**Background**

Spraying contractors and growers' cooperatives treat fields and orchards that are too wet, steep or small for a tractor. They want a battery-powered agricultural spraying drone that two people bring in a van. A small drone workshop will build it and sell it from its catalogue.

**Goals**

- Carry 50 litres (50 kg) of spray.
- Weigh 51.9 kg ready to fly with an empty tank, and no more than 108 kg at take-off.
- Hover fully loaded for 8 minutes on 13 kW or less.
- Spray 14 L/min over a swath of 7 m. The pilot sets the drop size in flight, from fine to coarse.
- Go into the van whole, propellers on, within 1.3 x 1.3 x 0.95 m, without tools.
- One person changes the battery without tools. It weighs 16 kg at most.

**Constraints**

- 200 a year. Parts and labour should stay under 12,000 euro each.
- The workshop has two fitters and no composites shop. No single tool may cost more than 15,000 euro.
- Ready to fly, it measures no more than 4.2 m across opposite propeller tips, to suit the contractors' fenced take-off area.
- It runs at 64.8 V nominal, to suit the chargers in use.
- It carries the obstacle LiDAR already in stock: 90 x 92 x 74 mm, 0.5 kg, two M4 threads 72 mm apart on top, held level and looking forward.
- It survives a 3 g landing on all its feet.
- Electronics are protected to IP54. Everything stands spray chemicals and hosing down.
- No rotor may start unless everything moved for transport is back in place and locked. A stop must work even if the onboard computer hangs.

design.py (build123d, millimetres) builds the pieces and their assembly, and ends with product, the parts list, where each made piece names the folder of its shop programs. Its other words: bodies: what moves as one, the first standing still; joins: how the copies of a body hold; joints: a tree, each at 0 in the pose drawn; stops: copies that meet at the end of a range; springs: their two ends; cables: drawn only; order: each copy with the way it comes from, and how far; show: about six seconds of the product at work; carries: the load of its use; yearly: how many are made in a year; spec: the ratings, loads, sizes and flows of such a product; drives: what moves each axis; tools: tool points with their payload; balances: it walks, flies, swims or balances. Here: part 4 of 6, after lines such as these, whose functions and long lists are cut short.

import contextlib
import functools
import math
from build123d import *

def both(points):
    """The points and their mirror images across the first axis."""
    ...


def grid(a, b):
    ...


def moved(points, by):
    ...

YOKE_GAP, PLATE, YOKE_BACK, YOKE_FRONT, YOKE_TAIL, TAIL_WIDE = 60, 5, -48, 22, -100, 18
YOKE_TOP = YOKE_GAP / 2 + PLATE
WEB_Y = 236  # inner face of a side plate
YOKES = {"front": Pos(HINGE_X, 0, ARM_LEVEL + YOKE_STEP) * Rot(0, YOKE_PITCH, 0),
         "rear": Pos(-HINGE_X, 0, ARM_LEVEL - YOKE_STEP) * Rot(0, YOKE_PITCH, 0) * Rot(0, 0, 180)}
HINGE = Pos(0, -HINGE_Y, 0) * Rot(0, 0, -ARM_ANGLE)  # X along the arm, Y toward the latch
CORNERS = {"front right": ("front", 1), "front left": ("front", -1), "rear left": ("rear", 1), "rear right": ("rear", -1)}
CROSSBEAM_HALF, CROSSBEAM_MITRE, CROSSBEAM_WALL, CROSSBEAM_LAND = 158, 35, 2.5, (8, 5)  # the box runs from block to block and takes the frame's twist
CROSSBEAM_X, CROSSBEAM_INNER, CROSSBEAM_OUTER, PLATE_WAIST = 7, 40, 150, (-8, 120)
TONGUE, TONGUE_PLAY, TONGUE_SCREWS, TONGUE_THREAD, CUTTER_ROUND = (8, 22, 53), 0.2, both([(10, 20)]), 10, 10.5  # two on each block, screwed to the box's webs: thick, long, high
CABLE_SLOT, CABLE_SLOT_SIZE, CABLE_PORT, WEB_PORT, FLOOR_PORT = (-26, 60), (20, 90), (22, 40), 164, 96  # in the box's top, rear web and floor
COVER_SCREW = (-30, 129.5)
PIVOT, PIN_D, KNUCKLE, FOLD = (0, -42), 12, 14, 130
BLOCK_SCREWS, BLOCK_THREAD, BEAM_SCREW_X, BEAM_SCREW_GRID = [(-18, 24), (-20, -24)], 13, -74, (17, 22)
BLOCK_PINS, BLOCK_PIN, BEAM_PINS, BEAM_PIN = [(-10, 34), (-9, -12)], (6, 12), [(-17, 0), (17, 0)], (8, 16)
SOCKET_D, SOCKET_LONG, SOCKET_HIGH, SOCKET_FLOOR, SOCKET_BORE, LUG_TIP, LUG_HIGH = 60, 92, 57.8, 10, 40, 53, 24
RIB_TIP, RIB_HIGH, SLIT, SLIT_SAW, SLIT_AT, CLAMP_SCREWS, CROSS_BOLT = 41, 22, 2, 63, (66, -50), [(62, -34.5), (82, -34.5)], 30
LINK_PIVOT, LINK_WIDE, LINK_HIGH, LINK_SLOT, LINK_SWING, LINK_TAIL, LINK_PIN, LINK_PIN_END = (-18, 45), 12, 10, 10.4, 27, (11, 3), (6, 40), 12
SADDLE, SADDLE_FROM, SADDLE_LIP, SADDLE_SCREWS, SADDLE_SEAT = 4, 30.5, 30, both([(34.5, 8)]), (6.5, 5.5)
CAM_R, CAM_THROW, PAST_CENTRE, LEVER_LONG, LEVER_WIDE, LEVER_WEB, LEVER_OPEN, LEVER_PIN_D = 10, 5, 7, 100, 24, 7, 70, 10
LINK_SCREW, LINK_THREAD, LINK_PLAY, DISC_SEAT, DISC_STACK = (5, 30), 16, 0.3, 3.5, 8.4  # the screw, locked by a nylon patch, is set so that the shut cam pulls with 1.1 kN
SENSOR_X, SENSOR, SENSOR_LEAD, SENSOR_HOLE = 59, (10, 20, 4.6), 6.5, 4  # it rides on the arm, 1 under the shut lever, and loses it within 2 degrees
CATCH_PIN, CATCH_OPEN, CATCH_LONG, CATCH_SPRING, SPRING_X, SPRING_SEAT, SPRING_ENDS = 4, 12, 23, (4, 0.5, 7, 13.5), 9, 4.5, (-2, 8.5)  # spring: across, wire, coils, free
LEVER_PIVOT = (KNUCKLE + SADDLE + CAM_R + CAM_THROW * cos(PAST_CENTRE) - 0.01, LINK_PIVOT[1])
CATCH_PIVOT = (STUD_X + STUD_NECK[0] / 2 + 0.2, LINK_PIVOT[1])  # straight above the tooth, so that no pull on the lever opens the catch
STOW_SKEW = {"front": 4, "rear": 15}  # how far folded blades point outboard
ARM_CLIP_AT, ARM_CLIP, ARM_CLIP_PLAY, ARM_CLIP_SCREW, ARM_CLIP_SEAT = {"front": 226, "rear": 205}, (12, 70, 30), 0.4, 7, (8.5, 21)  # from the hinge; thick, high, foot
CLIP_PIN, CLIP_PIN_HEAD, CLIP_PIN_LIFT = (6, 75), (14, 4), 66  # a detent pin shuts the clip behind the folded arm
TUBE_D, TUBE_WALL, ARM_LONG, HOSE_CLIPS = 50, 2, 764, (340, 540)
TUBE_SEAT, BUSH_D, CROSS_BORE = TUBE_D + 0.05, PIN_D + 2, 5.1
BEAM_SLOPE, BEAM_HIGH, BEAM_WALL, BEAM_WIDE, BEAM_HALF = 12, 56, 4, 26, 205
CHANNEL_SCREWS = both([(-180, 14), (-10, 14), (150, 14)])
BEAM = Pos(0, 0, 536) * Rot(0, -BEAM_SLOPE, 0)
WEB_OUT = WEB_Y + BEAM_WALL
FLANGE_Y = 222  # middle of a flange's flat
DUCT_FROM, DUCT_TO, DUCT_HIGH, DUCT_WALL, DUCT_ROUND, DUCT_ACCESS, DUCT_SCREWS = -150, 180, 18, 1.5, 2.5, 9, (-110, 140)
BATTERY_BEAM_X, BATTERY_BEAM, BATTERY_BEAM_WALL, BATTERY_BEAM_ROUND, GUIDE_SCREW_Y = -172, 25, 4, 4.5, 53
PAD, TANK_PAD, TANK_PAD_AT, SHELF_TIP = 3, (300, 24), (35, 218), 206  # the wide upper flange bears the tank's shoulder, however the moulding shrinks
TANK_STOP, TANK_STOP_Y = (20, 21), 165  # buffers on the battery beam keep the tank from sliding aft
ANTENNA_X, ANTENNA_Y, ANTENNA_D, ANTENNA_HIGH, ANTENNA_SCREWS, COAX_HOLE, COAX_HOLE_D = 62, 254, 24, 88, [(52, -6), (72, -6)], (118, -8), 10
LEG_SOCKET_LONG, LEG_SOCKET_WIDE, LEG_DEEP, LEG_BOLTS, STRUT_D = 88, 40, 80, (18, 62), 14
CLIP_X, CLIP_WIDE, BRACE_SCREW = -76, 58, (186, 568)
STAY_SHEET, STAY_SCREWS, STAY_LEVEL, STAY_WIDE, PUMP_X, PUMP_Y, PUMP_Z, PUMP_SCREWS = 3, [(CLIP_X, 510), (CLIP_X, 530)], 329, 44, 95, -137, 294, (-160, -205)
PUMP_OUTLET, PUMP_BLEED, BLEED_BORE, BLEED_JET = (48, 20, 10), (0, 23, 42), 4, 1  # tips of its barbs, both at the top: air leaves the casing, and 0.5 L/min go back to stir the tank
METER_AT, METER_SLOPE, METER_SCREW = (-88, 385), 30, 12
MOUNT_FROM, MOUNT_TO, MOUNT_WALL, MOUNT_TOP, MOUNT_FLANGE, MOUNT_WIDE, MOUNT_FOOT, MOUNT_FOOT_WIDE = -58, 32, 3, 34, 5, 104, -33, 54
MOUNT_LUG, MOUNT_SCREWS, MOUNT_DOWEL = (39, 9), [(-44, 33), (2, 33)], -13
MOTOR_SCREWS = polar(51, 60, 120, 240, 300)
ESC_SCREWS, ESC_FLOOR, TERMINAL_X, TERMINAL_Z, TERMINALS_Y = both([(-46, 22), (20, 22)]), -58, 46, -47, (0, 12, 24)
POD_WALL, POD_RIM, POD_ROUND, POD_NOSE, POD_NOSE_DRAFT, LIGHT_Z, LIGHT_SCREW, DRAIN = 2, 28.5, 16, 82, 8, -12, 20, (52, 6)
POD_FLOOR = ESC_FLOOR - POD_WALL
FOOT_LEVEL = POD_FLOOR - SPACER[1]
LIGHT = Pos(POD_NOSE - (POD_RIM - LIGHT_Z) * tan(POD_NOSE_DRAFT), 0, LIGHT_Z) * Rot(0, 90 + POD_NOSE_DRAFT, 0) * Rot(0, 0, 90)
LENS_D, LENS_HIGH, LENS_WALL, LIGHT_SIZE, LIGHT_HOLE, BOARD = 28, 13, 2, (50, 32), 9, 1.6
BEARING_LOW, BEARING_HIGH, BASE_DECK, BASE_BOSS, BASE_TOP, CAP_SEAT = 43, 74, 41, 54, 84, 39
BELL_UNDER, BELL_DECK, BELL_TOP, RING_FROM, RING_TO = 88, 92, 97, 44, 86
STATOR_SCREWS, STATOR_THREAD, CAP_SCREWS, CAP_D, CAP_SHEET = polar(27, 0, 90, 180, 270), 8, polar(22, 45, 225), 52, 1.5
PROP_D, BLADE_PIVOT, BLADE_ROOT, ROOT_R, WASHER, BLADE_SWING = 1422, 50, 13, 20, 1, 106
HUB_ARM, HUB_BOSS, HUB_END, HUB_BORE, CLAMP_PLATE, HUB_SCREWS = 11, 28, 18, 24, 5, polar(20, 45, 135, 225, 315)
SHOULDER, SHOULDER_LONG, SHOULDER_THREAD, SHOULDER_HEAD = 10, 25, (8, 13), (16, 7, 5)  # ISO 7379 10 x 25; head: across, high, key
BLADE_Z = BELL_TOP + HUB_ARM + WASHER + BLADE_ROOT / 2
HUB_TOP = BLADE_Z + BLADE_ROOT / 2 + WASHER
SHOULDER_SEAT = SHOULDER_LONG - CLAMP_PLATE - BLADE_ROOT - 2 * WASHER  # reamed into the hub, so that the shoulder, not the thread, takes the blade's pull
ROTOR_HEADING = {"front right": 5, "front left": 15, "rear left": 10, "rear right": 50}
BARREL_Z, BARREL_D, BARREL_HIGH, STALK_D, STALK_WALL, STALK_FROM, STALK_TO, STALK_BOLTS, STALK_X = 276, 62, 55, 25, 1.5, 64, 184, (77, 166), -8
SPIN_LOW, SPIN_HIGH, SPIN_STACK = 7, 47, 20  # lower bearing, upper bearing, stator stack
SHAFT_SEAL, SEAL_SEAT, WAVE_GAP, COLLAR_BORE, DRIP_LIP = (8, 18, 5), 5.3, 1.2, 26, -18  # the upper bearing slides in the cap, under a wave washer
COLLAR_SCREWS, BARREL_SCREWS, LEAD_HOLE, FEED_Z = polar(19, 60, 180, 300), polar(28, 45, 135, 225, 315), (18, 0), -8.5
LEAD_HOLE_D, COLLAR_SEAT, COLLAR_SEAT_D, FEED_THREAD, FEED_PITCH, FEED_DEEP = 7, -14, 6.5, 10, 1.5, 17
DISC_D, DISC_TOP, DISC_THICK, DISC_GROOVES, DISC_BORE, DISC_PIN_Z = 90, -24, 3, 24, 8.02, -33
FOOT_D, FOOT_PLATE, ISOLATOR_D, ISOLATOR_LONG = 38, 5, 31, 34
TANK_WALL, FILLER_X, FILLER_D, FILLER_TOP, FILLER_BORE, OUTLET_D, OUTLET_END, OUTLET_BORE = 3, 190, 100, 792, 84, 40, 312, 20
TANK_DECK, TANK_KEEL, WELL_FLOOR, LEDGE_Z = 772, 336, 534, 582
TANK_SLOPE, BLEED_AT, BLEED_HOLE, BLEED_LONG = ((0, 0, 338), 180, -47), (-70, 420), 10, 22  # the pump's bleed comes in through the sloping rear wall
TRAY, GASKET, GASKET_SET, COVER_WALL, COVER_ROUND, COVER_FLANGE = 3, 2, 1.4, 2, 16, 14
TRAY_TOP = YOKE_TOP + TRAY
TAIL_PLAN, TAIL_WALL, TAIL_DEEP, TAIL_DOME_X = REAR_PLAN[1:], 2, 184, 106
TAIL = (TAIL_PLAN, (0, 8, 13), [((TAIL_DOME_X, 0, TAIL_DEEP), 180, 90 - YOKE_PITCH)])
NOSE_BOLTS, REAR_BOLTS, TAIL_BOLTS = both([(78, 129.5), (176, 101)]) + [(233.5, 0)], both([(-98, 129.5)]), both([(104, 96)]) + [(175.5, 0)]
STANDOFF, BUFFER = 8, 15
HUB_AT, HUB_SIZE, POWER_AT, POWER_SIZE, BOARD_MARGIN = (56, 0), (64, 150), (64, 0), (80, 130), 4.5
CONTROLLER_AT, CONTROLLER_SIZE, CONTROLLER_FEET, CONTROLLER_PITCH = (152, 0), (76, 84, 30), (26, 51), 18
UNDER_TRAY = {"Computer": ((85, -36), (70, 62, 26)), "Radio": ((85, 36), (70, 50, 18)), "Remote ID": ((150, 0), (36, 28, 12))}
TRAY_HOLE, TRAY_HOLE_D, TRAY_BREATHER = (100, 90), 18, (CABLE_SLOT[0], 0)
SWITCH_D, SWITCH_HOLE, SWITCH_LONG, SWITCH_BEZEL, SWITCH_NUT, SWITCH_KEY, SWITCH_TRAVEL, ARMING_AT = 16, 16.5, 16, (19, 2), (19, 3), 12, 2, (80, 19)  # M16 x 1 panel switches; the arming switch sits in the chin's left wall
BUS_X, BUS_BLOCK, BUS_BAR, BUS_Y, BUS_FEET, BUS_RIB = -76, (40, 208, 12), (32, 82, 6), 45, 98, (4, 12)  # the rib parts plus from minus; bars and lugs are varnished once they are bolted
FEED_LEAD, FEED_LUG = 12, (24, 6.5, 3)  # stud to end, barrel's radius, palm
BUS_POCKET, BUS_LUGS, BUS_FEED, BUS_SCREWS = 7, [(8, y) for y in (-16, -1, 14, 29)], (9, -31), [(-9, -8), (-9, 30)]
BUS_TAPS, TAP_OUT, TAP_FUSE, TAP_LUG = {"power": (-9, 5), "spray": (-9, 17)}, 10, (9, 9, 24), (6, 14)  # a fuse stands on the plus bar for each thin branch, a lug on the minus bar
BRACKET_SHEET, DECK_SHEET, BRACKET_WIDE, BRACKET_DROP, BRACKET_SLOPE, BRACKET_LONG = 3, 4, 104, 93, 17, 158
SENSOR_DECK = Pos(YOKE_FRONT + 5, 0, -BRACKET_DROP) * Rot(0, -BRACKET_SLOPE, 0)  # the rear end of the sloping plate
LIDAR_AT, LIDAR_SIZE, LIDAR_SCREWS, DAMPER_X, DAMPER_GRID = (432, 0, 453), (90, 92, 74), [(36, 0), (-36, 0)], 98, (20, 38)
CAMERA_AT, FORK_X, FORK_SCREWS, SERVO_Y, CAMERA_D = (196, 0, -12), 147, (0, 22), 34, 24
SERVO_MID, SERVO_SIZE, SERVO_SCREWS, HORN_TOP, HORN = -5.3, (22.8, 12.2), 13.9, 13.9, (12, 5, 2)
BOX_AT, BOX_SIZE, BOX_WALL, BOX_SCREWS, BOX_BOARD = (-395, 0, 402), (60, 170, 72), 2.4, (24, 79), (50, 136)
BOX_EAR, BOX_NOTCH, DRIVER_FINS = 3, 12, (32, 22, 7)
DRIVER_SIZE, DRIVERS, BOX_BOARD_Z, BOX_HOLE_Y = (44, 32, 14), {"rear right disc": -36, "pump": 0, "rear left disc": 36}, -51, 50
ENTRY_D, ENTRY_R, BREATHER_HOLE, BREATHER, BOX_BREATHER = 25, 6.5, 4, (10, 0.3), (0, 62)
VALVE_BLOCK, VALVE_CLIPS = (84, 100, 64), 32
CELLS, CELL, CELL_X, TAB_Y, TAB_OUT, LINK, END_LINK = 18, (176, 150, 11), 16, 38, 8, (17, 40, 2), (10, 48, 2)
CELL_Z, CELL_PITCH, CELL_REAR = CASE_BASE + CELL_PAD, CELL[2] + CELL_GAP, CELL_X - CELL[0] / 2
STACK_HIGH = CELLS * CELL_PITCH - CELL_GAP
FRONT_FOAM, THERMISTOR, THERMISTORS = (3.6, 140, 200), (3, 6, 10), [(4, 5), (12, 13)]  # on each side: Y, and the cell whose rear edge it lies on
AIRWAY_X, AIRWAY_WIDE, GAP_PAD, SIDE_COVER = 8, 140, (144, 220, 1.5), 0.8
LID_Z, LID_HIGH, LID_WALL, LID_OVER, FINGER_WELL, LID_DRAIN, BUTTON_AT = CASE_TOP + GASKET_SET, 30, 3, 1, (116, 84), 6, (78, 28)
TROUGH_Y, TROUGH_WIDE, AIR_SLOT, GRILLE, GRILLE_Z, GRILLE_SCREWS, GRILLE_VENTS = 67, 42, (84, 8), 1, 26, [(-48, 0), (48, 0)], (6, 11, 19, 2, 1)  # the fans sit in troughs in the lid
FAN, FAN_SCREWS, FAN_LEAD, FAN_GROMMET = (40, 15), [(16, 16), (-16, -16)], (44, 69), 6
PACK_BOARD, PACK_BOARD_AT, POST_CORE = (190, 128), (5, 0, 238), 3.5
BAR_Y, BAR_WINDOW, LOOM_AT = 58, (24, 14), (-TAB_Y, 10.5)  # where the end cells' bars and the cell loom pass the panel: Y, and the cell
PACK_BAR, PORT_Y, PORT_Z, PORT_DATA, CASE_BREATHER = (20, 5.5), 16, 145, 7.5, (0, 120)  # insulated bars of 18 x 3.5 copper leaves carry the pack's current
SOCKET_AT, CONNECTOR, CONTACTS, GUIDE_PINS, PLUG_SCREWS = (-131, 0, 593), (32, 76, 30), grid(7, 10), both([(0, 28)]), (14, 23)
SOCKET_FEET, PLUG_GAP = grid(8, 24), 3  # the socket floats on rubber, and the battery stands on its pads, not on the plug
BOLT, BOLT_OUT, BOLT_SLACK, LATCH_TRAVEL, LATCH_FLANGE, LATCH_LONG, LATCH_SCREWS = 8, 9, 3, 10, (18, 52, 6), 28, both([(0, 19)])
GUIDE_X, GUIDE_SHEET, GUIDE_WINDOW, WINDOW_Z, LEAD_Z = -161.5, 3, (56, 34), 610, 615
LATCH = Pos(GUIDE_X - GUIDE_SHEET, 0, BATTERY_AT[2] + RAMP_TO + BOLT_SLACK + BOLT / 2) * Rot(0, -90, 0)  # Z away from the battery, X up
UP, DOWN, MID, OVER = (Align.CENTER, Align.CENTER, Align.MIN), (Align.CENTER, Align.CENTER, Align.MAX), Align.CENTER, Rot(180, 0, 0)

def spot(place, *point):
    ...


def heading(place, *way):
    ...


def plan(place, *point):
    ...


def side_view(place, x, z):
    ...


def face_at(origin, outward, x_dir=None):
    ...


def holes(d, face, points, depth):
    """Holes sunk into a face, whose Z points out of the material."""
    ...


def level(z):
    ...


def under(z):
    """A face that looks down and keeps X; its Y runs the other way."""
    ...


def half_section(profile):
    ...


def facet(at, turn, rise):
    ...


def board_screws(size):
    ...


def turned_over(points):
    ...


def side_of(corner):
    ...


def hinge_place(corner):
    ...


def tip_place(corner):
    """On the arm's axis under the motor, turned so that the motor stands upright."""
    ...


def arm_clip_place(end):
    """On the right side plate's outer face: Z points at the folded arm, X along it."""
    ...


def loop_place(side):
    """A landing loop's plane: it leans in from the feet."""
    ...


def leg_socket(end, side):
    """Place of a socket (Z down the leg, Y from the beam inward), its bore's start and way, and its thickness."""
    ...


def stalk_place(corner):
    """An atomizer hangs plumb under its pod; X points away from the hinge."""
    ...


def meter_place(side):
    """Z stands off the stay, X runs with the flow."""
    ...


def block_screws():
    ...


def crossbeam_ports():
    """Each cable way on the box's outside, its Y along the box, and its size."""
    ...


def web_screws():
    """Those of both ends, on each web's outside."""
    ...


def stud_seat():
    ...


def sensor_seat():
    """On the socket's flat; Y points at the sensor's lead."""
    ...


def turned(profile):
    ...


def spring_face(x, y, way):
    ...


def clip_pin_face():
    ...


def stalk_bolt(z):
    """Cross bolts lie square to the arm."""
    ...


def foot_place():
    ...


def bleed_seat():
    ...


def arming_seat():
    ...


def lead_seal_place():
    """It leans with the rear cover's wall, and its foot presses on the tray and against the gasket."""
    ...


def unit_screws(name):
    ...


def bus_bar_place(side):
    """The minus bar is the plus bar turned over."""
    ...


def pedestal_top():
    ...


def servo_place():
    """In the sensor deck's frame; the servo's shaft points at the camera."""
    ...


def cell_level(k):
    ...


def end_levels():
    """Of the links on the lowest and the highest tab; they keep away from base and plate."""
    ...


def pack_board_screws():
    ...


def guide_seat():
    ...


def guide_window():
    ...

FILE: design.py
def make_blade_screw():
    (d, long), (across, high, key), r = SHOULDER_THREAD, SHOULDER_HEAD, SHOULDER / 2 - 0.015
    with BuildPart() as screw:
        revolve(half_section([(0, -long), (d / 2, -long), (d / 2, 0), (r, 0), (r, SHOULDER_LONG), (across / 2, SHOULDER_LONG), (across / 2, SHOULDER_LONG + high, 0.5), (0, SHOULDER_LONG + high)]), Axis.Z)
        with BuildSketch(level(SHOULDER_LONG + high)):
            RegularPolygon(key / 2, 6, major_radius=False)
        extrude(amount=-0.6 * high, mode=Mode.SUBTRACT)
    return screw.part


def circlip(groove, wide):  # DIN 471
    with BuildPart() as clip:
        with BuildSketch():
            Circle(groove / 2 + wide)
            with Locations((-3, -groove / 2 - 1.8), (3, -groove / 2 - 1.8)):
                Circle(1.8)
                Circle(0.75, mode=Mode.SUBTRACT)
            Circle(groove / 2, mode=Mode.SUBTRACT)
            Rectangle(2.6, groove, align=(MID, Align.MAX), mode=Mode.SUBTRACT)
        extrude(amount=1)
    return clip.part


def make_hinge_bush():
    return turned([(PIN_D / 2 + 0.02, -11), (BUSH_D / 2 + 0.02, -11, 0.4), (BUSH_D / 2 + 0.02, 0), (10, 0), (10, 1, 0.6), (PIN_D / 2 + 0.02, 1, 0.5)])


def grommet(hole, sheet, wall=2, barb=1):
    bore, lip = hole / 2 - wall, hole / 2 + 1
    return turned([(bore, -sheet - 1.5), (hole / 2 + barb, -sheet - 1.5, 0.6), (hole / 2 + barb, -sheet), (hole / 2, -sheet), (hole / 2, 0), (lip, 0), (lip, 1.5, 0.6), (bore, 1.5)])


def edging(size, corner, sheet):
    with BuildPart() as rubber:
        for lip, z, high in ((1, -1.5, 1.5), (0, 0, sheet), (1, sheet, 1.5)):
            with BuildSketch(level(z)):
                for grow, mode in ((lip, Mode.ADD), (-2, Mode.SUBTRACT)):
                    wide, long = (side + 2 * grow for side in size)
                    RectangleRounded(wide, long, corner + grow, mode=mode) if corner else SlotOverall(long, wide, rotation=90, mode=mode)
            extrude(amount=high)
    return rubber.part


def make_standoff():
    with BuildPart() as standoff:
        with BuildSketch():
            RegularPolygon(2.75, 6, major_radius=False)
        extrude(amount=STANDOFF)
        Cylinder(1.5, TRAY, align=DOWN)
        holes(3, level(STANDOFF), [(0, 0)], 6)
    return standoff.part


def make_rubber_damper():
    with BuildPart() as damper:
        Cylinder(BUFFER / 2, BUFFER, align=UP)
        Cylinder(2, 12, align=DOWN)
        holes(4, level(BUFFER), [(0, 0)], 6)
    return damper.part


def make_tank_stop():
    across, high = TANK_STOP
    return turned([(0, -12), (3, -12), (3, 0), (across / 2, 0), (across / 2 - 2, high, 3), (0, high)])


def fold_stop_high():
    return -plan(HINGE, *PIVOT)[1] - WEB_OUT - (RIB_TIP + PIVOT[1])


def make_fold_stop():
    return turned([(0, -12), (3, -12), (3, 0), (9, 0), (8, fold_stop_high(), 1), (0, fold_stop_high())])


# Where each copy goes, in the order of assembly

PLACES, BODIES, JOINS, JOINTS, STOPS, SPRINGS, DRIVES, STEPS, FASTENERS = {}, {"frame": []}, [], [], [], [], [], [[]], {}


def listed(vector):
    return [round(v, 4) for v in vector]


def copy_of(piece, place, body):
    PLACES.setdefault(piece, []).append(place)
    BODIES.setdefault(body, []).append(name := f"{piece}-{len(PLACES[piece])}")
    return name


def step(names, way=None, travel=0, **more):
    STEPS[-1].append({"put": names, **({"from": listed(way), "travel": travel} if way else {}), **more})


def fit(piece, places, way=(0, 0, 1), travel=30, body="frame"):
    """Puts copies in, coming from a direction given in their own frame."""
    many = isinstance(places, list)
    names = [copy_of(piece, place, body) for place in (places if many else [places])]
    step(names, way and heading(places[0] if many else places, *way), travel)
    return names if many else names[0]


def fit_unit(parts, way, travel):
    """The parts of one bought unit go in together: (piece, place, body)."""
    names = [copy_of(*part) for part in parts]
    step(names, heading(parts[0][1], *way), travel)
    return names


@contextlib.contextmanager
def aside(name, way=None, travel=0, /, **more):
    """What is built on the bench first, and then put on as one."""
    STEPS.append([])
    yield
    group = {"group": name, "steps": STEPS.pop()}
    STEPS[-1].append(group)
    step([f"@{name}"], way, travel, **more)


def on(face, points):
    return [Location(face) * Pos(*p) for p in points]


def screws(kind, d, long, face, points=((0, 0),), body="frame"):
    piece = f"{kind} screw {'' if kind == 'Tapping' else 'M'}{d}x{long}"
    FASTENERS[piece] = {"Cap": "ISO4762 M", "Button": "ISO7380 M", "Set": "ISO4026 M", "Tapping": "TAPPING "}[kind] + f"{d}x{long}"
    return fit(piece, on(face, points), travel=long + 3, body=body)


def nuts(d, face, points=((0, 0),), body="frame"):
    FASTENERS[piece := f"Lock nut M{d}"] = f"ISO10511 M{d}"
    return fit(piece, on(face, points), travel=14, body=body)


def dowels(size, face, points, holder, body="frame"):
    """Pressed into the holder, down to the face."""
    FASTENERS[piece := "Dowel {}x{}".format(*size)] = "ISO2338 {}x{}".format(*size)
    JOINS.extend([pin, holder, "press"] for pin in fit(piece, on(face, points), travel=size[1] + 5, body=body))


def spring_pins(size, face, points, holders):
    """Driven through a plate into the holders, flush with the face."""
    pins = fit("Spring pin {}x{}".format(*size), on(face.offset(-size[1]), points), travel=size[1] + 5)
    JOINS.extend([pin, holder, "press"] for pin, holder in zip(pins, holders))


def top_of(place, z=0):
    return Plane(place * Pos(0, 0, z))


def bottom_of(place, z=0):
    """Y runs the other way on it."""
    return Plane(place * Pos(0, 0, z) * OVER)


def joint(name, parent, moves, place, axis=(0, 0, 1), kind="hinge", **more):
    JOINTS.append({"name": name, "type": kind, "on": parent, "moves": moves, "at": listed(place.position), "axis": listed(heading(place, *axis)), **more})


def drive(name, by, rated, peak, speed):
    DRIVES.append({"joint": name, "by": by, "rated": rated, "peak": peak, "speed": speed, "brake": False})


def bearing(size, place, way, housing, fixed, turning):
    outer, inner = fit_unit([(f"Bearing {size} outer ring", place, fixed), (f"Bearing {size} inner ring", place, turning)], (0, 0, way), 60)
    if housing:
        JOINS.append([outer, housing, "press"])
    return inner


def hose_end(fitting, tip, bore, body="frame"):
    """The run of hose between two such ends is among the cables"""
    JOINS.append([fit_unit([(f"Hose tail {bore}", tip, body), (f"Ear clamp {bore}", tip, body)], (0, 0, 1), 17)[0], fitting, "press"])


def mount_board(piece, place, size):
    fit("Standoff", on(Plane(place), board_screws(size)), travel=6)
    fit(piece, place * Pos(0, 0, STANDOFF))
    screws("Button", 3, 6, top_of(place, STANDOFF + BOARD), board_screws(size))


def build_yoke(end):
    yoke, blocks = YOKES[end], {}
    own = [c for c in CORNERS if CORNERS[c][0] == end]
    block_holes, beam_holes = both([plan(HINGE, *p) for p in block_screws()]), both([(CROSSBEAM_X, CROSSBEAM_OUTER)])
    beam = fit("Crossbeam", yoke, None)
    for face, size in crossbeam_ports():
        JOINS.append([fit("Port edging" if size == CABLE_PORT else "Slot edging", yoke * Location(face.offset(-CROSSBEAM_WALL)), travel=10), beam, "snap"])
    for corner in own:
        hinge = hinge_place(corner)
        with aside(f"{corner} block", (0, side_of(corner), 0), TONGUE[1] + 10):
            block = fit("Corner block", hinge, None)
            link = fit("Latch link", hinge * Pos(*LINK_PIVOT), (0, 1, 0), 30, f"{corner} link")
            dowels(LINK_PIN, bottom_of(hinge, LINK_PIN_END), turned_over([LINK_PIVOT]), block)
        blocks[corner] = block, link
    fit("Frame plate", yoke * Pos(0, 0, -YOKE_TOP), (0, 0, -1))
    fit("Frame plate", yoke * Pos(0, 0, YOKE_GAP / 2))
    for face in (top_of(yoke, YOKE_TOP), bottom_of(yoke, -YOKE_TOP)):
        screws("Button", 6, 16, face, block_holes)
        screws("Button", 5, 10, face, beam_holes)
    for face, points in web_screws():
        screws("Button", 6, 10, Plane(yoke * Location(face)), points)
    for corner in own:
        for face, seen in ((top_of(hinge_place(corner), YOKE_TOP), list), (bottom_of(hinge_place(corner), -YOKE_TOP), turned_over)):
            spring_pins(BLOCK_PIN, face, seen(BLOCK_PINS), [blocks[corner][0]] * len(BLOCK_PINS))
    return blocks


def beam_outside(side, out=0):
    """The outer face of a side plate; its first axis is X and its second is side * -Z."""
    return face_at((0, side * (WEB_OUT + out), 0), (0, side, 0), (1, 0, 0))


def on_beam(side, points):
    return [(x, -side * z) for x, z in points]


def build_frame():
    blocks, stops = {}, {}
    with aside("front yoke"):
        blocks |= build_yoke("front")
    with aside("rear yoke", (-1, 0, 0), 50):
        blocks |= build_yoke("rear")
    for side, name in ((-1, "right"), (1, "left")):
        with aside(f"{name} beam", (0, side, 0), 60):
            beam = fit(f"{name.capitalize()} beam", BEAM, None)
            fit("Side plate", Location(Plane.XZ.offset(WEB_Y if side < 0 else -WEB_OUT)), (0, 0, -side))
            screws("Button", 4, 8, beam_outside(side), on_beam(side, [side_view(BEAM, *p) for p in CHANNEL_SCREWS]))
            duct = BEAM * Pos((DUCT_FROM + DUCT_TO) / 2, side * (WEB_Y - BEAM_WIDE / 2), -BEAM_HIGH / 2)
            fit("Cable duct", duct * Rot(0, 0, 90 + 90 * side), (0, 0, -1))
            screws("Button", 4, 8, bottom_of(BEAM, -BEAM_HIGH / 2 - DUCT_WALL), [(x, -side * FLANGE_Y) for x in DUCT_SCREWS])
            JOINS.append([fit("Tank pad", BEAM * Pos(TANK_PAD_AT[0], side * TANK_PAD_AT[1], BEAM_HIGH / 2)), beam, "glue"])
            JOINS.append([fit("Coax grommet", on(beam_outside(side), on_beam(side, [side_view(BEAM, *COAX_HOLE)]))[0], travel=12), beam, "snap"])
            if side < 0:
                fit("Battery beam", Location(guide_seat()) * Pos(0, 0, -BATTERY_BEAM / 2), (0, 1, 0), 40)
        screws("Cap", 6, 14, beam_outside(side), on_beam(side, [side_view(yoke, BEAM_SCREW_X + x, z) for yoke in YOKES.values() for x, z in grid(*BEAM_SCREW_GRID)]))
        spring_pins(BEAM_PIN, beam_outside(side), on_beam(side, [side_view(yoke, BEAM_SCREW_X + x, z) for yoke in YOKES.values() for x, z in BEAM_PINS]),
                    [blocks[f"{end} {name}"][0] for end in YOKES for pin in BEAM_PINS])
        bumpers = fit("Fold stop", on(beam_outside(side), on_beam(side, [side_view(yoke, BEAM_SCREW_X, 0) for yoke in YOKES.values()])), travel=20)
        stops |= {f"{end} {name}": bumper for end, bumper in zip(YOKES, bumpers)}
    screws("Button", 4, 8, bottom_of(BEAM, -BEAM_HIGH / 2), both([(BATTERY_BEAM_X, FLANGE_Y)]))
    fit("Tank stop", on(top_of(Location(guide_seat()) * Pos(0, 0, -BATTERY_BEAM / 2) * Rot(0, 90, 0), BATTERY_BEAM / 2), both([(0, TANK_STOP_Y)])), travel=20)
    return blocks, stops


def seal_tray(deck, sheet, entries):
    for piece, side in entries:
        JOINS.append([fit(piece, deck * Pos(CABLE_SLOT[0], side * CABLE_SLOT[1]) * Rot(0, 0, 90 - 90 * side), travel=10), sheet, "snap"])
    JOINS.append([fit("Breather", deck * Pos(*TRAY_BREATHER), travel=10), sheet, "glue"])


def chin_place():
    return YOKES["front"] * Pos(0, 0, YOKE_TOP - GASKET_SET) * OVER


def build_front_bay():
    yoke = YOKES["front"]
    deck, beam_holes = yoke * Pos(0, 0, TRAY_TOP), both([(CROSSBEAM_X, CROSSBEAM_INNER)])
    with aside("front tray", heading(yoke, 0, 0, 1), 80):
        sheet = fit("Front tray", yoke * Pos(0, 0, YOKE_TOP), None)
        JOINS.extend([rubber, sheet, "snap"] for rubber in fit("Tray grommet", on(Plane(deck), both([TRAY_HOLE])), travel=10))
        seal_tray(deck, sheet, (("Left front entry", 1), ("Right front entry", -1)))
        for name, (at, size) in UNDER_TRAY.items():
            fit(name, yoke * Pos(*at, YOKE_TOP), (0, 0, -1))
            screws("Button", 3, 8, Plane(deck), unit_screws(name))
        mount_board("Signal board", deck * Pos(*HUB_AT), HUB_SIZE)
        feet = moved(grid(*CONTROLLER_FEET), CONTROLLER_AT)
        fit("Rubber damper", on(bottom_of(deck, BUFFER), feet), (0, 0, -1))
        screws("Button", 4, 8, bottom_of(yoke, YOKE_TOP), feet)
        fit("Flight controller", deck * Pos(*CONTROLLER_AT, BUFFER))
        nuts(4, top_of(deck, BUFFER + 3), feet)
    screws("Button", 5, 14, Plane(deck), beam_holes)
    fit("Front gasket", deck)
    fit("Front cover", deck * Pos(0, 0, GASKET_SET), travel=130)
    fit("Chin gasket", yoke * Pos(0, 0, YOKE_TOP) * OVER, travel=40)
    with aside("chin", heading(yoke, 0, 0, -1), 60):
        seat = chin_place() * Location(arming_seat())
        bezel = seat * Pos(0, 0, 0.15)  # on its O-ring, which takes up what the formed wall strays
        fit("Chin cover", chin_place(), None)
        fit_unit([("Arming switch", bezel, "frame"), ("Arming key", bezel, "arming key")], (0, 0, 1), SWITCH_LONG + 5)
        fit("Switch nut", seat * Pos(0, 0, -COVER_WALL) * OVER, travel=SWITCH_LONG)
    joint("arming", "frame", "arming key", seat, (0, 0, -1), kind="slide", range=[0, SWITCH_TRAVEL])
    screws("Button", 4, 12, top_of(deck, GASKET_SET + COVER_WALL), both([COVER_SCREW]))
    screws("Button", 4, 16, top_of(deck, GASKET_SET + COVER_WALL), NOSE_BOLTS)
    nuts(4, top_of(chin_place(), COVER_WALL), NOSE_BOLTS)
    plate, lidar = yoke * SENSOR_DECK, Pos(*LIDAR_AT)
    with aside("sensors", heading(yoke, 0, 0, -1), 80):
        pedestal = lidar * pedestal_top()
        fit("LiDAR pedestal", lidar, None)
        fit("Rubber damper", on(Plane(pedestal), grid(*DAMPER_GRID)))
        nuts(4, bottom_of(pedestal, -BRACKET_SHEET), grid(*DAMPER_GRID))
        fit_unit([("LiDAR", lidar, "frame"), ("LiDAR window", lidar, "frame")], (0, 0, -1), 30)
        screws("Button", 4, 10, top_of(lidar, BRACKET_SHEET), LIDAR_SCREWS)
        fit("Sensor bracket", yoke)
        screws("Button", 4, 8, top_of(plate, DECK_SHEET / 2), moved(grid(*DAMPER_GRID), (DAMPER_X, 0)))
        servo = plate * servo_place()
        with aside("camera", heading(plate, 0, 0, -1), 30):
            fit("Camera fork", plate, None)
            case, output = fit_unit([("Servo case", servo, "frame"), ("Servo output", servo, "camera")], (0, 0, 1), 40)
            screws("Tapping", 2.2, 6.5, top_of(servo, 2.5), [(SERVO_MID + w * SERVO_SCREWS, 0) for w in (1, -1)])
            cradle = fit("Camera cradle", servo, travel=10, body="camera")
            screws("Cap", 2, 6, top_of(servo, 16), body="camera")
            camera = fit("Camera", servo * Pos(0, 0, SERVO_Y) * Rot(0, 90, 0), travel=40, body="camera")
        screws("Button", 4, 16, top_of(plate, DECK_SHEET / 2), both([(FORK_X, FORK_SCREWS[1])]))
        nuts(4, bottom_of(plate, -DECK_SHEET / 2 - 5), both([(FORK_X, FORK_SCREWS[1])]))
    screws("Button", 5, 14, bottom_of(yoke, -YOKE_TOP - DECK_SHEET), beam_holes)
    JOINS.append([camera, cradle, "glue"])
    joint("camera tilt", "frame", "camera", servo, range=[0, 180])
    drive("camera tilt", [case, output], 0.06, 0.18, 400)


def build_rear_bay():
    yoke = YOKES["rear"]
    deck, beam_holes, box = yoke * Pos(0, 0, TRAY_TOP), both([(CROSSBEAM_X, CROSSBEAM_INNER)]), Pos(*BOX_AT)
    with aside("spray box", heading(yoke, 0, 0, -1), 80):
        case = fit("Spray box", box, None)
        JOINS.extend([driver, case, "glue"] for driver in fit("Motor driver", [box * Pos(0, y, BOX_WALL - BOX_SIZE[2]) for y in DRIVERS.values()], travel=80))
        JOINS.append([fit("Breather", box * Pos(*BOX_BREATHER, BOX_WALL - BOX_SIZE[2]), travel=80), case, "glue"])
        fit("Spray board", box * Pos(0, 0, BOX_BOARD_Z), travel=60)
        screws("Tapping", 2.9, 9.5, top_of(box, BOX_BOARD_Z + BOARD), board_screws(BOX_BOARD))
        fit("Box gasket", box)
        bracket, lid = fit("Box bracket", yoke), box * Pos(0, 0, GASKET_SET + BRACKET_SHEET)
        for side, name in ((1, "Left box entry"), (-1, "Right box entry")):
            JOINS.append([fit(name, lid * Pos(0, side * BOX_HOLE_Y, 0), travel=10), bracket, "snap"])
        screws("Button", 3, 16, Plane(lid), grid(*BOX_SCREWS))
        nuts(3, bottom_of(box, -BOX_EAR), grid(*BOX_SCREWS))
    screws("Button", 5, 14, bottom_of(yoke, -YOKE_TOP - BRACKET_SHEET), beam_holes)
    with aside("rear tray", heading(yoke, 0, 0, 1), 80):
        block = deck * Pos(BUS_X, 0, 0)
        bars = BUS_BLOCK[2] + BUS_BAR[2]
        sheet = fit("Rear tray", yoke * Pos(0, 0, YOKE_TOP), None)
        seal_tray(deck, sheet, (("Rear entry", 1), ("Rear entry", -1)))
        fit("Bus block", block)
        screws("Button", 4, 25, top_of(block, BUS_BLOCK[2]), both([(0, BUS_FEET)]))
        nuts(4, bottom_of(block, -TRAY), both([(0, BUS_FEET)]))
        for side in (1, -1):
            fit("Bus bar", block * bus_bar_place(side), (0, 0, side))
        screws("Tapping", 2.9, 13, top_of(block, bars), both(moved(BUS_SCREWS, (0, BUS_Y))))
        fit("Ring lug M5", on(top_of(block, bars), both(moved(BUS_LUGS, (0, BUS_Y)))))
        fit("Feed lug", [p * Rot(0, 0, 180) for p in on(top_of(block, bars), both(moved([BUS_FEED], (0, BUS_Y))))])
        screws("Button", 5, 8, top_of(block, bars + 1.2), both(moved(BUS_LUGS, (0, BUS_Y))))
        screws("Button", 6, 10, top_of(block, bars + FEED_LUG[2]), both(moved([BUS_FEED], (0, BUS_Y))))
        taps = moved(BUS_TAPS.values(), (0, BUS_Y))
        for name, place in zip(BUS_TAPS, on(top_of(block, bars), taps)):
            fit(f"{name.capitalize()} fuse", place)
        fit("Upright lug", on(top_of(block, bars), turned_over(taps)))
        screws("Button", 4, 8, top_of(block, bars + 1.2), both(taps))
        mount_board("Power board", deck * Pos(*POWER_AT), POWER_SIZE)
    screws("Button", 5, 14, Plane(deck), beam_holes)
    JOINS.append([fit("Lead seal", lead_seal_place(), (0, 0, -1), 15), sheet, "glue"])


def close_rear_bay():
    yoke = YOKES["rear"]
    deck, fairing = yoke * Pos(0, 0, TRAY_TOP), yoke * Pos(0, 0, YOKE_TOP) * OVER
    fit("Rear gasket", deck, (0.5, 0, 1), 80)
    fit("Rear cover", deck * Pos(0, 0, GASKET_SET), (0.2, 0, 1), 130)
    with aside("tail", heading(yoke, 1, 0, 0), 100):
        floor = fairing * Location(facet(*TAIL[2][0]))
        fit("Tail fairing", fairing, None)
        fit("Radio antenna", floor, travel=20)
        nuts(6, bottom_of(floor, -TAIL_WALL))
    top = top_of(deck, GASKET_SET + COVER_WALL)
    screws("Button", 4, 12, top, both([COVER_SCREW]) + REAR_BOLTS)
    screws("Button", 4, 16, top, TAIL_BOLTS)
    nuts(4, bottom_of(yoke, YOKE_TOP), REAR_BOLTS)
    nuts(4, top_of(fairing, TAIL_WALL), TAIL_BOLTS)


def pump_place():
    return Location(Plane((PUMP_X, PUMP_Y, PUMP_Z), x_dir=(-1, 0, 0), z_dir=(0, 1, 0)))

def build_tank():
    with aside("tank", (0, 0, 1), 400):
        tank, neck = fit("Tank", Location(), None), Pos(FILLER_X, 0, FILLER_TOP)
        JOINS.append([fit("Filler neck", Pos(FILLER_X, 0, TANK_DECK), travel=10), tank, "weld"])
        JOINS.append([fit("Outlet neck", Pos(PUMP_X, 0, TANK_KEEL) * OVER, travel=10), tank, "weld"])
        JOINS.append([nipple := fit("Bleed nipple", Location(bleed_seat()), travel=10), tank, "weld"])
        fit("Filler strainer", neck, travel=100)
        fit_unit([("Tank lid", neck, "frame"), ("Filler seal", neck, "frame")], (0, 0, 1), 30)
    hose_end(nipple, Location(bleed_seat().offset(BLEED_LONG)), BLEED_BORE)
    pump = pump_place()
    with aside("pump stay", (0, 0, -1), 300):
        fit("Pump stay", Location(), None)
        housing, impeller = fit_unit([("Pump housing", pump, "frame"), ("Pump impeller", pump, "impeller")], (0, -1, 0), 30)
        screws("Button", 4, 10, level(STAY_LEVEL), [(PUMP_X, y) for y in PUMP_SCREWS])
        hose_end(housing, pump * Pos(0, 0, 48), 13)
        hose_end(housing, pump * Pos(PUMP_OUTLET) * Rot(0, 90, 0), 13)
        hose_end(housing, pump * Pos(PUMP_BLEED), BLEED_BORE)
        for side in (1, -1):
            meter = fit("Flow meter", meter_place(side))
            for way in (1, -1):
                hose_end(meter, meter_place(side) * Pos(way * 39, 0, 14) * Rot(0, way * 90, 0) * Rot(0, 0, 90 + 90 * way), 8)
            screws("Button", 4, 8, bottom_of(meter_place(side), -STAY_SHEET), [(-METER_SCREW, 0), (METER_SCREW, 0)])
    joint("pump", "frame", "impeller", pump, (0, 0, -1))
    drive("pump", [housing, impeller], 0.15, 0.25, 54000)
    for side in (1, -1):
        clip = Pos(CLIP_X, side * (WEB_OUT + STAY_SHEET), LEDGE_Z) * Rot(0, 0, 90 + 90 * side)
        with aside(f"tank clip {side + 2}", (0, side, 0), 50):
            JOINS.append([fit("Tank clip", clip, None), fit("Clip pad", clip * Pos(0, 22, 0), (0, 0, -1), 10), "glue"])
        screws("Button", 4, 16, beam_outside(side, 2 * STAY_SHEET), on_beam(side, STAY_SCREWS))
        screws("Button", 4, 12, beam_outside(side, STAY_SHEET), on_beam(side, [BRACE_SCREW]))
        mast = BEAM * Pos(ANTENNA_X, side * WEB_OUT, 0) * Rot(0, 0, 90 + 90 * side)
        with aside(f"antenna {side + 2}", (0, side, 0), 40):
            foot = mast * Pos(0, WEB_OUT - ANTENNA_Y, BEAM_HIGH / 2)
            fit("Antenna bracket", mast, None)
            fit("RTK antenna", foot, travel=20)
            nuts(6, bottom_of(foot, -STAY_SHEET))
        screws("Button", 4, 12, beam_outside(side, STAY_SHEET), on_beam(side, [side_view(BEAM, *p) for p in ANTENNA_SCREWS]))
    outlet = Pos(PUMP_X, 0, OUTLET_END)
    with aside("outlet", (0, 0, -1), 30):
        head, *rest = fit_unit([*((name, outlet, "frame") for name in ("Outlet filter", "Filter nut", "Filter bowl")), ("Outlet seal", outlet * Pos(0, 0, -1.5), "frame")], (0, 0, -1), 30)
        hose_end(head, Pos(PUMP_X, -42, PUMP_Z) * Rot(90, 0, 0), 13)
        fit("Level sensor", Pos(PUMP_X + 27, 0, PUMP_Z) * Rot(0, 90, 0), travel=20)
    shelf, feet = SOCKET_AT[2] - BUFFER, moved(SOCKET_FEET, SOCKET_AT)
    with aside("battery guide", (0, 0, 1), 250):
        guide = fit("Battery guide", Location(), None)
        JOINS.append([fit("Window edging", Location(guide_window()), travel=10), guide, "snap"])
        with aside("battery socket", (1, 0, 0), 50):
            fit("Battery socket", Pos(*SOCKET_AT), None)
            fit("Rubber damper", on(under(SOCKET_AT[2]), feet), travel=20)
        screws("Button", 4, 8, under(shelf - GUIDE_SHEET), feet)
    screws("Button", 4, 8, guide_seat().offset(GUIDE_SHEET), both([(0, GUIDE_SCREW_Y)]))
    return tank


def build_latch():
    case, pin = fit_unit([("Plunger body", LATCH, "frame"), ("Plunger pin", LATCH, "latch pin")], (0, 0, 1), 30)
    screws("Button", 4, 8, bottom_of(LATCH, -GUIDE_SHEET), LATCH_SCREWS)
    joint("battery latch", "frame", "latch pin", LATCH, kind="slide", range=[0, LATCH_TRAVEL])
    return pin


def valve_place():
    strut_at = spot(leg_socket("rear", -1)[0], 0, 0, LEG_BOLTS[1])
    return Pos(strut_at.X, 0, strut_at.Z - STRUT_D / 2 - 1)


def build_landing_gear():
    for side, name in ((-1, "Right loop"), (1, "Left loop")):
        with aside(name.lower(), (0, 0, -1), 150):
            fit(name, loop_place(side), None)
            for end in YOKES:
                place, start, way, thick = leg_socket(end, side)
                fit(f"{end.capitalize()} leg socket", place, tuple(-way), LEG_DEEP + 10)
    for end in YOKES:
        at = spot(leg_socket(end, -1)[0], 0, 0, LEG_BOLTS[1])
        with aside(f"{end} strut", (0, 0, -1), 80) if end == "rear" else contextlib.nullcontext():
            bar = fit(f"{end.capitalize()} strut", Pos(at.X, 0, at.Z) * Rot(90, 0, 0), (0, -1, 0) if end == "front" else None, 80)
            if end == "rear":
                for side in (1, -1):
                    JOINS.append([fit("P clip", valve_place() * Pos(0, side * VALVE_CLIPS, 0), (0, side, 0), 200), bar, "clamp"])
                valves = fit("Valve block", valve_place(), (0, 0, -1))
                hose_end(valves, valve_place() * Pos(32 + VALVE_BLOCK[0] / 2, 0, 14 - VALVE_BLOCK[2]) * Rot(0, 90, 0), 13)
                for side in (1, -1):
                    hose_end(valves, valve_place() * Pos(40, side * (VALVE_BLOCK[1] / 2 + 18), -28) * Rot(-side * 90, 0, 0), 8)
                screws("Button", 5, 10, top_of(valve_place(), 2), both([(17, VALVE_CLIPS)]))
        for side in (1, -1):
            place, start, way, thick = leg_socket(end, side)
            screws("Cap", 6, 65 if end == "front" else 55, beam_outside(side), on_beam(side, [side_view(place, 0, z) for z in LEG_BOLTS]))
            nuts(6, face_at(spot(place, 0, thick, LEG_BOLTS[0]), (0, -side, 0)))


def build_motor(corner):
    tip, arm, rotor = tip_place(corner), f"{corner} arm", f"{corner} rotor"
    base = fit("Motor base", tip, None, body=arm)
    inner = [bearing(6003, tip * Pos(0, 0, z), way, base, arm, rotor) for z, way in ((BEARING_LOW, -1), (BEARING_HIGH, 1))]
    core, windings = fit_unit([("Stator core", tip, arm), ("Stator windings", tip, arm)], (0, 0, 1), 45)
    screws("Cap", 4, 10, top_of(tip, BASE_BOSS + 4), STATOR_SCREWS, arm)
    with aside(f"{corner} bell", heading(tip, 0, 0, 1), 60):
        bell = fit("Motor bell", rotor_place(corner), None, body=rotor)
        magnets = fit("Magnet ring", rotor_place(corner), (0, 0, -1), 20, rotor)
        shaft = fit("Motor shaft", tip, travel=70, body=rotor)
        fit("Bell spacer", tip * Pos(0, 0, BASE_TOP), (0, 0, -1), 60, rotor)
    clip = fit("Circlip 17", tip * Pos(0, 0, BEARING_LOW - 1), (0, 0, -1), 15, rotor)
    fit("Bearing cap", tip * Pos(0, 0, CAP_SEAT - CAP_SHEET), (0, 0, -1), 10, arm)
    screws("Button", 3, 6, bottom_of(tip, CAP_SEAT - CAP_SHEET), turned_over(CAP_SCREWS), arm)
    JOINS.extend([[magnets, bell, "glue"], [shaft, bell, "press"], [clip, shaft, "snap"], *([ring, shaft, "press"] for ring in inner)])
    joint(rotor, arm, rotor, tip * Pos(0, 0, BLADE_Z), (0, 0, spin(corner)))
    drive(rotor, [core, magnets], 17, 36, 13800)


def spin(corner):
    """1 for the rotors that turn counter-clockwise, seen from above."""
    return CORNERS[corner][1]


def rotor_turn(corner):
    out = heading(tip_place(corner), 1, 0, 0)
    return ROTOR_HEADING[corner] - round(math.degrees(math.atan2(out.Y, out.X)))


def rotor_place(corner):
    return tip_place(corner) * Rot(0, 0, rotor_turn(corner))


def stowed(corner):
    """Rotor and blades set for folding: both blades lie back over the arm, a little outboard."""
    turn = (90 - spin(corner) * STOW_SKEW[CORNERS[corner][0]] - rotor_turn(corner) + 180) % 360 - 180
    return {f"{corner} rotor": spin(corner) * turn, f"{corner} blade 1": 88, f"{corner} blade 2": -88}


def build_propeller(corner):
    hub, rotor = rotor_place(corner), f"{corner} rotor"
    fit("Blade hub", hub * Pos(0, 0, BELL_TOP), body=rotor)
    for k in (1, 2):
        pivot, body = hub * Rot(0, 0, 180 * (k - 1)) * Pos(BLADE_PIVOT, 0, 0), f"{corner} blade {k}"
        fit("Blade washer", pivot * Pos(0, 0, BELL_TOP + HUB_ARM), body=rotor)
        wing = fit("CCW blade" if spin(corner) > 0 else "CW blade", pivot * Pos(0, 0, BLADE_Z), body=body)
        washer = fit("Blade washer", pivot * Pos(0, 0, HUB_TOP - WASHER), body=rotor)
        joint(body, rotor, body, pivot * Pos(0, 0, BLADE_Z), range=[-BLADE_SWING, BLADE_SWING], holds_by=[washer, wing])
    fit("Blade clamp", hub * Pos(0, 0, HUB_TOP), body=rotor)
    screws("Cap", 6, 40, top_of(hub, HUB_TOP + CLAMP_PLATE), HUB_SCREWS, rotor)
    fit("Blade screw", on(top_of(hub, BELL_TOP + HUB_ARM - SHOULDER_SEAT), [(-BLADE_PIVOT, 0), (BLADE_PIVOT, 0)]), travel=45, body=rotor)


def bolt_stalk(corner, z, half, long):
    bolt = stalk_place(corner) * Location(stalk_bolt(z))
    screws("Cap", 4, long, top_of(bolt, half), body=f"{corner} arm")
    nuts(4, bottom_of(bolt, -half), body=f"{corner} arm")


def build_atomizer(corner):
    at, arm, disc = stalk_place(corner), f"{corner} arm", f"{corner} disc"
    barrel = fit("Atomizer barrel", at, None, body=arm)
    low = bearing(608, at * Pos(0, 0, SPIN_LOW), 1, barrel, arm, disc)
    with aside(f"{corner} spindle", (0, 0, 1), 100):
        spindle = fit("Atomizer spindle", at, None, body=disc)
        stator, magnets = fit_unit([("Atomizer stator", at * Pos(0, 0, SPIN_STACK), arm), ("Atomizer rotor", at * Pos(0, 0, SPIN_STACK - 2), disc)], (0, 0, 1), 50)
        high = bearing(608, at * Pos(0, 0, SPIN_HIGH), 1, None, arm, disc)
    fit("Wave washer", at * Pos(0, 0, SPIN_HIGH + 7), travel=10, body=arm)
    with aside(f"{corner} cap", (0, 0, 1), 30):
        cap = fit("Atomizer cap", at, None, body=arm)
        fit("Cap O-ring", at * Pos(0, 0, 50.75), (0, 0, -1), 15, arm)
        JOINS.append([fit("Lead plug", at * Pos(*LEAD_HOLE, SPIN_HIGH + 2), travel=20, body=arm), cap, "press"])
    screws("Cap", 3, 10, top_of(at, BARREL_HIGH + 4), BARREL_SCREWS, arm)
    seal = fit("Shaft seal", at * Pos(0, 0, SEAL_SEAT - SHAFT_SEAL[2]), (0, 0, -1), 50, arm)
    slinger = fit("Slinger", at * Pos(0, 0, -3), (0, 0, -1), 45, disc)
    fit("Feed collar", at, (0, 0, -1), 45, arm)
    screws("Cap", 3, 20, bottom_of(at, COLLAR_SEAT), turned_over(COLLAR_SCREWS), arm)
    valve = at * Pos(BARREL_D / 2, 0, FEED_Z)
    hose_end(fit("Drip valve", valve, (1, 0, 0), FEED_DEEP + 5, arm), valve * Pos(9, 0, 42), 8, arm)
    wheel = fit("Spray disc", at, (0, 0, -1), 25, disc)
    pin = fit("Disc pin", at * Location(stalk_bolt(DISC_PIN_Z).offset(-7)), travel=20, body=disc)
    fit("Stalk", at, body=arm)
    fit("Stalk isolator", at * Pos(0, 0, STALK_TO), travel=45, body=arm)
    bolt_stalk(corner, STALK_BOLTS[0], STALK_D / 2, 30)
    JOINS.extend([[stator, barrel, "glue"], [seal, barrel, "press"], [magnets, spindle, "glue"], [low, spindle, "press"], [high, spindle, "press"], [slinger, spindle, "press"], [pin, spindle, "press"]])
    joint(disc, arm, disc, at)
    drive(disc, [stator, magnets], 0.3, 0.42, 84000)


def build_lever(corner):
    """Its screw is run into the link with the lever open, where a key reaches it."""
    hinge, link, body = hinge_place(corner), f"{corner} link", f"{corner} lever"
    pivot, pawl = hinge * Pos(*LEVER_PIVOT), hinge * Pos(*CATCH_PIVOT)
    lever = fit("Latch lever", pivot, None, body=body)
    fit("Lever pin", pivot, travel=LEVER_WIDE + 10, body=link)
    fit("Disc springs", pivot * Pos(DISC_SEAT, 0, 0) * Rot(0, 90, 0), travel=LEVER_LONG, body=link)
    screws("Cap", *LINK_SCREW, top_of(pivot * Rot(0, 90, 0), DISC_SEAT + DISC_STACK), body=link)
    spring = fit("Catch spring", pawl * Location(spring_face(SPRING_X, SPRING_ENDS[0], 1)), (0, 0, -1), body=body)
    catch = fit("Safety catch", pawl, (0, -1, 0), body=f"{corner} catch")
    dowels((CATCH_PIN, LEVER_WIDE), top_of(pawl, -LEVER_WIDE / 2), [(0, 0)], lever, body)
    SPRINGS.append({"copy": spring, **{key: [on_body, listed(spot(pawl, SPRING_X, y, 0))] for key, on_body, y in zip(("from", "to"), (f"{corner} catch", body), SPRING_ENDS)}})
    return lever, catch


def build_arm(corner, block, link, bumper):
    (end, hand), hinge, tip, arm = CORNERS[corner], hinge_place(corner), tip_place(corner), f"{corner} arm"
    upright = lambda x, y: hinge * Pos(x, y, 0) * Rot(90 - 90 * hand, 0, 0)
    seat = Pos(0, WEB_OUT + side_of(corner) * WEB_OUT, 0) * arm_clip_place(end) * Rot(90 + 90 * side_of(corner), 0, 0)
    up = heading(YOKES[end], 0, 0, 1)
    fork = Location(Plane(seat.position, x_dir=up, z_dir=up.cross(heading(seat, 0, 0, 1))))
    arm_clip = fit("Arm clip", fork, (0, 1, 0))
    screws("Button", 4, 25, top_of(seat, ARM_CLIP_SEAT[1]), both([(0, ARM_CLIP_SCREW)]))
    clip_pin = fit("Clip pin", fork * Location(clip_pin_face()), travel=CLIP_PIN[1] + 5, body=f"{corner} clip pin")
    with aside(arm, heading(hinge, 0, -1, 0), 110):
        socket = fit("Arm socket", hinge, None, body=arm)
        for place in (hinge * Pos(*PIVOT), hinge * Pos(*PIVOT) * OVER):
            JOINS.append([fit("Hinge bush", place * Pos(0, 0, SOCKET_HIGH / 2), travel=15, body=arm), socket, "press"])
        saddle = fit("Cam saddle", hinge, (1, 0, 0), body=arm)
        screws("Cap", 3, 12, top_of(hinge * Pos(SADDLE_SEAT[1], 0, 0) * Rot(0, -90, 0)), [(z, y) for y, z in SADDLE_SCREWS], arm)
        stud = fit("Catch stud", hinge * Location(stud_seat()), travel=10, body=arm)
        tube = fit(f"{corner.split()[1].capitalize()} arm tube", hinge * Pos(SOCKET_FLOOR, 0, 0), (1, 0, 0), 100, arm)
        screws("Cap", 5, 65, top_of(upright(CROSS_BOLT, 0), SOCKET_HIGH / 2), body=arm)
        nuts(5, bottom_of(upright(CROSS_BOLT, 0), -SOCKET_HIGH / 2), body=arm)
        screws("Cap", 5, 20, top_of(hinge, RIB_HIGH / 2), CLAMP_SCREWS, arm)
        fit("Hinge sensor", hinge * Location(sensor_seat()), travel=10, body=arm)
        screws("Button", 3, 8, top_of(hinge * Location(sensor_seat()), SENSOR[2]), body=arm)
        if end == "rear":
            JOINS.extend([clip, tube, "clamp"] for clip in fit("Hose clip", [hinge * Pos(x, 0, 0) for x in HOSE_CLIPS], (1, 0, 0), 600, arm))
        with aside(f"{corner} motor", heading(tip, 1, 0, 0), 110):
            build_motor(corner)
            mount = fit("Motor mount", tip, (0, 0, -1), body=arm)
            screws("Cap", 5, 12, bottom_of(tip, MOUNT_TOP - MOUNT_FLANGE), MOTOR_SCREWS, arm)
        screws("Set", 6, 10, bottom_of(tip, MOUNT_FOOT), [(MOUNT_DOWEL, 0)], arm)
        screws("Cap", 5, 16, bottom_of(tip, -MOUNT_LUG[1]), turned_over(MOUNT_SCREWS), arm)
        fit("Speed controller", tip, (0, 0, -1), body=arm)
        terminals = [tip * Pos(TERMINAL_X, y, TERMINAL_Z) * Rot(0, 90, 0) * Rot(0, 0, 180) for y in TERMINALS_Y]
        fit("Ring lug M4", terminals, travel=10, body=arm)
        for terminal in terminals:
            screws("Button", 4, 8, top_of(terminal, 1.2), body=arm)
        with aside(f"{corner} pod", heading(tip, 0, 0, -1), 100):
            light, pair = tip * LIGHT, [(-LIGHT_SCREW, 0), (LIGHT_SCREW, 0)]
            fit("Motor pod", tip, None, body=arm)
            fit("Light board", light, body=arm)
            fit("Green lens" if end == "front" else "Red lens", light * Pos(0, 0, BOARD), body=arm)
            screws("Button", 3, 10, top_of(light, BOARD + LENS_WALL), pair, arm)
            nuts(3, bottom_of(light, -POD_WALL), pair, arm)
        if end == "rear":
            fit("Spacer", on(top_of(tip, FOOT_LEVEL), ESC_SCREWS), (0, 0, -1), body=arm)
            fit("Stalk foot", tip * Pos(0, 0, FOOT_LEVEL) * foot_place(), (0, 0, -1), body=arm)
        screws("Cap", 4, 60 if end == "rear" else 35, bottom_of(tip, FOOT_LEVEL - FOOT_PLATE if end == "rear" else POD_FLOOR), ESC_SCREWS, arm)
        if end == "rear":
            with aside(f"{corner} atomizer", (0, 0, -1), ISOLATOR_LONG + 10):
                build_atomizer(corner)
            bolt_stalk(corner, STALK_BOLTS[1], FOOT_D / 2 + 0.2, 45)
    pin = fit("Hinge pin", upright(*PIVOT) * Pos(0, 0, YOKE_TOP), travel=85)
    clip = fit("Circlip 12", upright(*PIVOT) * Pos(0, 0, -YOKE_TOP - 1.2), (0, 0, -1), 10)
    with aside(f"{corner} lever", heading(hinge, 1, 0, 0), 90):
        lever, catch = build_lever(corner)
    JOINS.extend([[tube, socket, "clamp"], [tube, mount, "clamp"], [clip, pin, "snap"]])
    pulled, blades = {f"{corner} catch": CATCH_OPEN}, {name: value for yoke in YOKES for name, value in stowed(corner.replace(end, yoke)).items()}
    loose, drawn = {**pulled, f"{corner} lever": LEVER_OPEN}, {f"{corner} clip pin": CLIP_PIN_LIFT}
    # The latch holds an arm open, and the pinned clip on the side plate holds it folded
    joint(f"{corner} fold", "frame", arm, hinge * Pos(*PIVOT), (0, 0, -1), range=[0, FOLD], after={**loose, f"{corner} link": LINK_SWING, **blades, **drawn}, holds_by=[lever, saddle])
    joint(f"{corner} clip pin", "frame", f"{corner} clip pin", fork * Location(clip_pin_face()), kind="slide", range=[0, CLIP_PIN_LIFT], comes_out=True)
    joint(f"{corner} link", "frame", f"{corner} link", hinge * Pos(*LINK_PIVOT), range=[0, LINK_SWING], after=loose, holds_by=[lever, saddle])
    joint(f"{corner} lever", f"{corner} link", f"{corner} lever", hinge * Pos(*LEVER_PIVOT), range=[0, LEVER_OPEN], after=pulled, holds_by=[catch, stud])
    joint(f"{corner} catch", f"{corner} lever", f"{corner} catch", hinge * Pos(*CATCH_PIVOT), range=[0, CATCH_OPEN])
    STOPS.extend({"joint": f"{corner} {name}", "at": at, "between": pair} for name, at, pair in (
        ("clip pin", 0, [clip_pin, arm_clip]), ("fold", 0, [socket, block]), ("fold", FOLD, [socket, bumper]), ("link", 0, [link, socket]), ("link", LINK_SWING, [link, block]),
        ("lever", 0, [lever, socket]), ("lever", LEVER_OPEN, [lever, link]), ("catch", 0, [catch, lever]), ("catch", CATCH_OPEN, [catch, lever])))


def build_cell_stack(at, body):
    """Every second cell lies on its back, so that the links put all eighteen in series."""
    layers, cells, (long, wide, thick), tabs, middle = [], [], CELL, CELL_REAR - TAB_OUT, CELL_Z + STACK_HIGH / 2
    for k in range(CELLS):
        cells.append(fit("Pouch cell", at * Pos(CELL_X, 0, cell_level(k)) * Rot(180 * (k % 2), 0, 0), (0, 0, 1 - 2 * (k % 2)) if k else None, 15, body))
        layers.append(cells[-1])
        layers.append(fit("Cell spacer" if k < CELLS - 1 else "Cell pad", at * Pos(CELL_X, 0, cell_level(k) + thick / 2), travel=15, body=body))
    links = fit("Cell link", [at * Pos(tabs, -TAB_Y * (-1) ** k, cell_level(k + 0.5)) * Rot(0, -90, 0) for k in range(CELLS - 1)], travel=10, body=body)
    ends = fit("End link", [at * Pos(tabs, BAR_Y + (PACK_BAR[0] - END_LINK[1]) / 2, z) * Rot(0, -90, 0) for z in end_levels()], travel=10, body=body)
    JOINS.extend([link, cells[k + n], "solder"] for k, link in enumerate(links) for n in (0, 1))
    JOINS.extend([link, cell, "solder"] for link, cell in zip(ends, (cells[0], cells[-1])))
    JOINS.extend([a, b, "glue"] for a, b in zip(layers, layers[1:]))
    stuck = [("Front foam", Pos(CELL_X + (long + FRONT_FOAM[0]) / 2, 0, middle), (1, 0, 0), CELLS // 2)]
    for side in (1, -1):
        stuck += [("Cell thermistor", Pos(CELL_REAR - THERMISTOR[0] / 2, side * y, cell_level(k)), (-1, 0, 0), k) for y, k in THERMISTORS]
        stuck += [("Gap pad", Location(face_at((AIRWAY_X, side * wide / 2, middle), (0, side, 0), (1, 0, 0))), (0, 0, 1), CELLS // 2)]
    JOINS.extend([fit(piece, at * place, way, 10, body), cells[k], "glue"] for piece, place, way, k in stuck)
    return cells[0]


def build_battery_lid(at, body):
    lid = at * Pos(0, 0, LID_Z)
    deck = fit("Battery lid", lid, None, body=body)
    JOINS.extend([rubber, deck, "snap"] for rubber in fit("Fan grommet", on(top_of(lid, LID_WALL), both([FAN_LEAD])), travel=10, body=body))
    for side, name in ((1, "left fan"), (-1, "right fan")):
        grille = lid * Pos(AIRWAY_X, side * TROUGH_Y, GRILLE_Z)
        with aside(name, (0, 0, 1), 30):
            fan = grille * Pos(0, 0, -FAN[1])
            fit("Fan grille", grille, None, body=body)
            frame, wheel = fit_unit([("Fan frame", fan, body), ("Fan rotor", fan, name)], (0, 0, -1), 10)
            screws("Button", 3, 8, top_of(grille, GRILLE), FAN_SCREWS, body)
        screws("Tapping", 2.9, 9.5, top_of(grille, GRILLE), GRILLE_SCREWS, body)
        joint(name, body, name, fan)
        drive(name, [frame, wheel], 0.002, 0.004, 72000)
    fit("Power button", lid * Pos(*BUTTON_AT, LID_HIGH), travel=SWITCH_LONG + 5, body=body)
    fit("Switch nut", lid * Pos(*BUTTON_AT, LID_HIGH - LID_WALL) * OVER, travel=SWITCH_LONG, body=body)
    fit("Battery board", at * Pos(*PACK_BOARD_AT), (0, 0, -1), body=body)
    screws("Tapping", 2.9, 9.5, bottom_of(at, PACK_BOARD_AT[2]), pack_board_screws(), body)
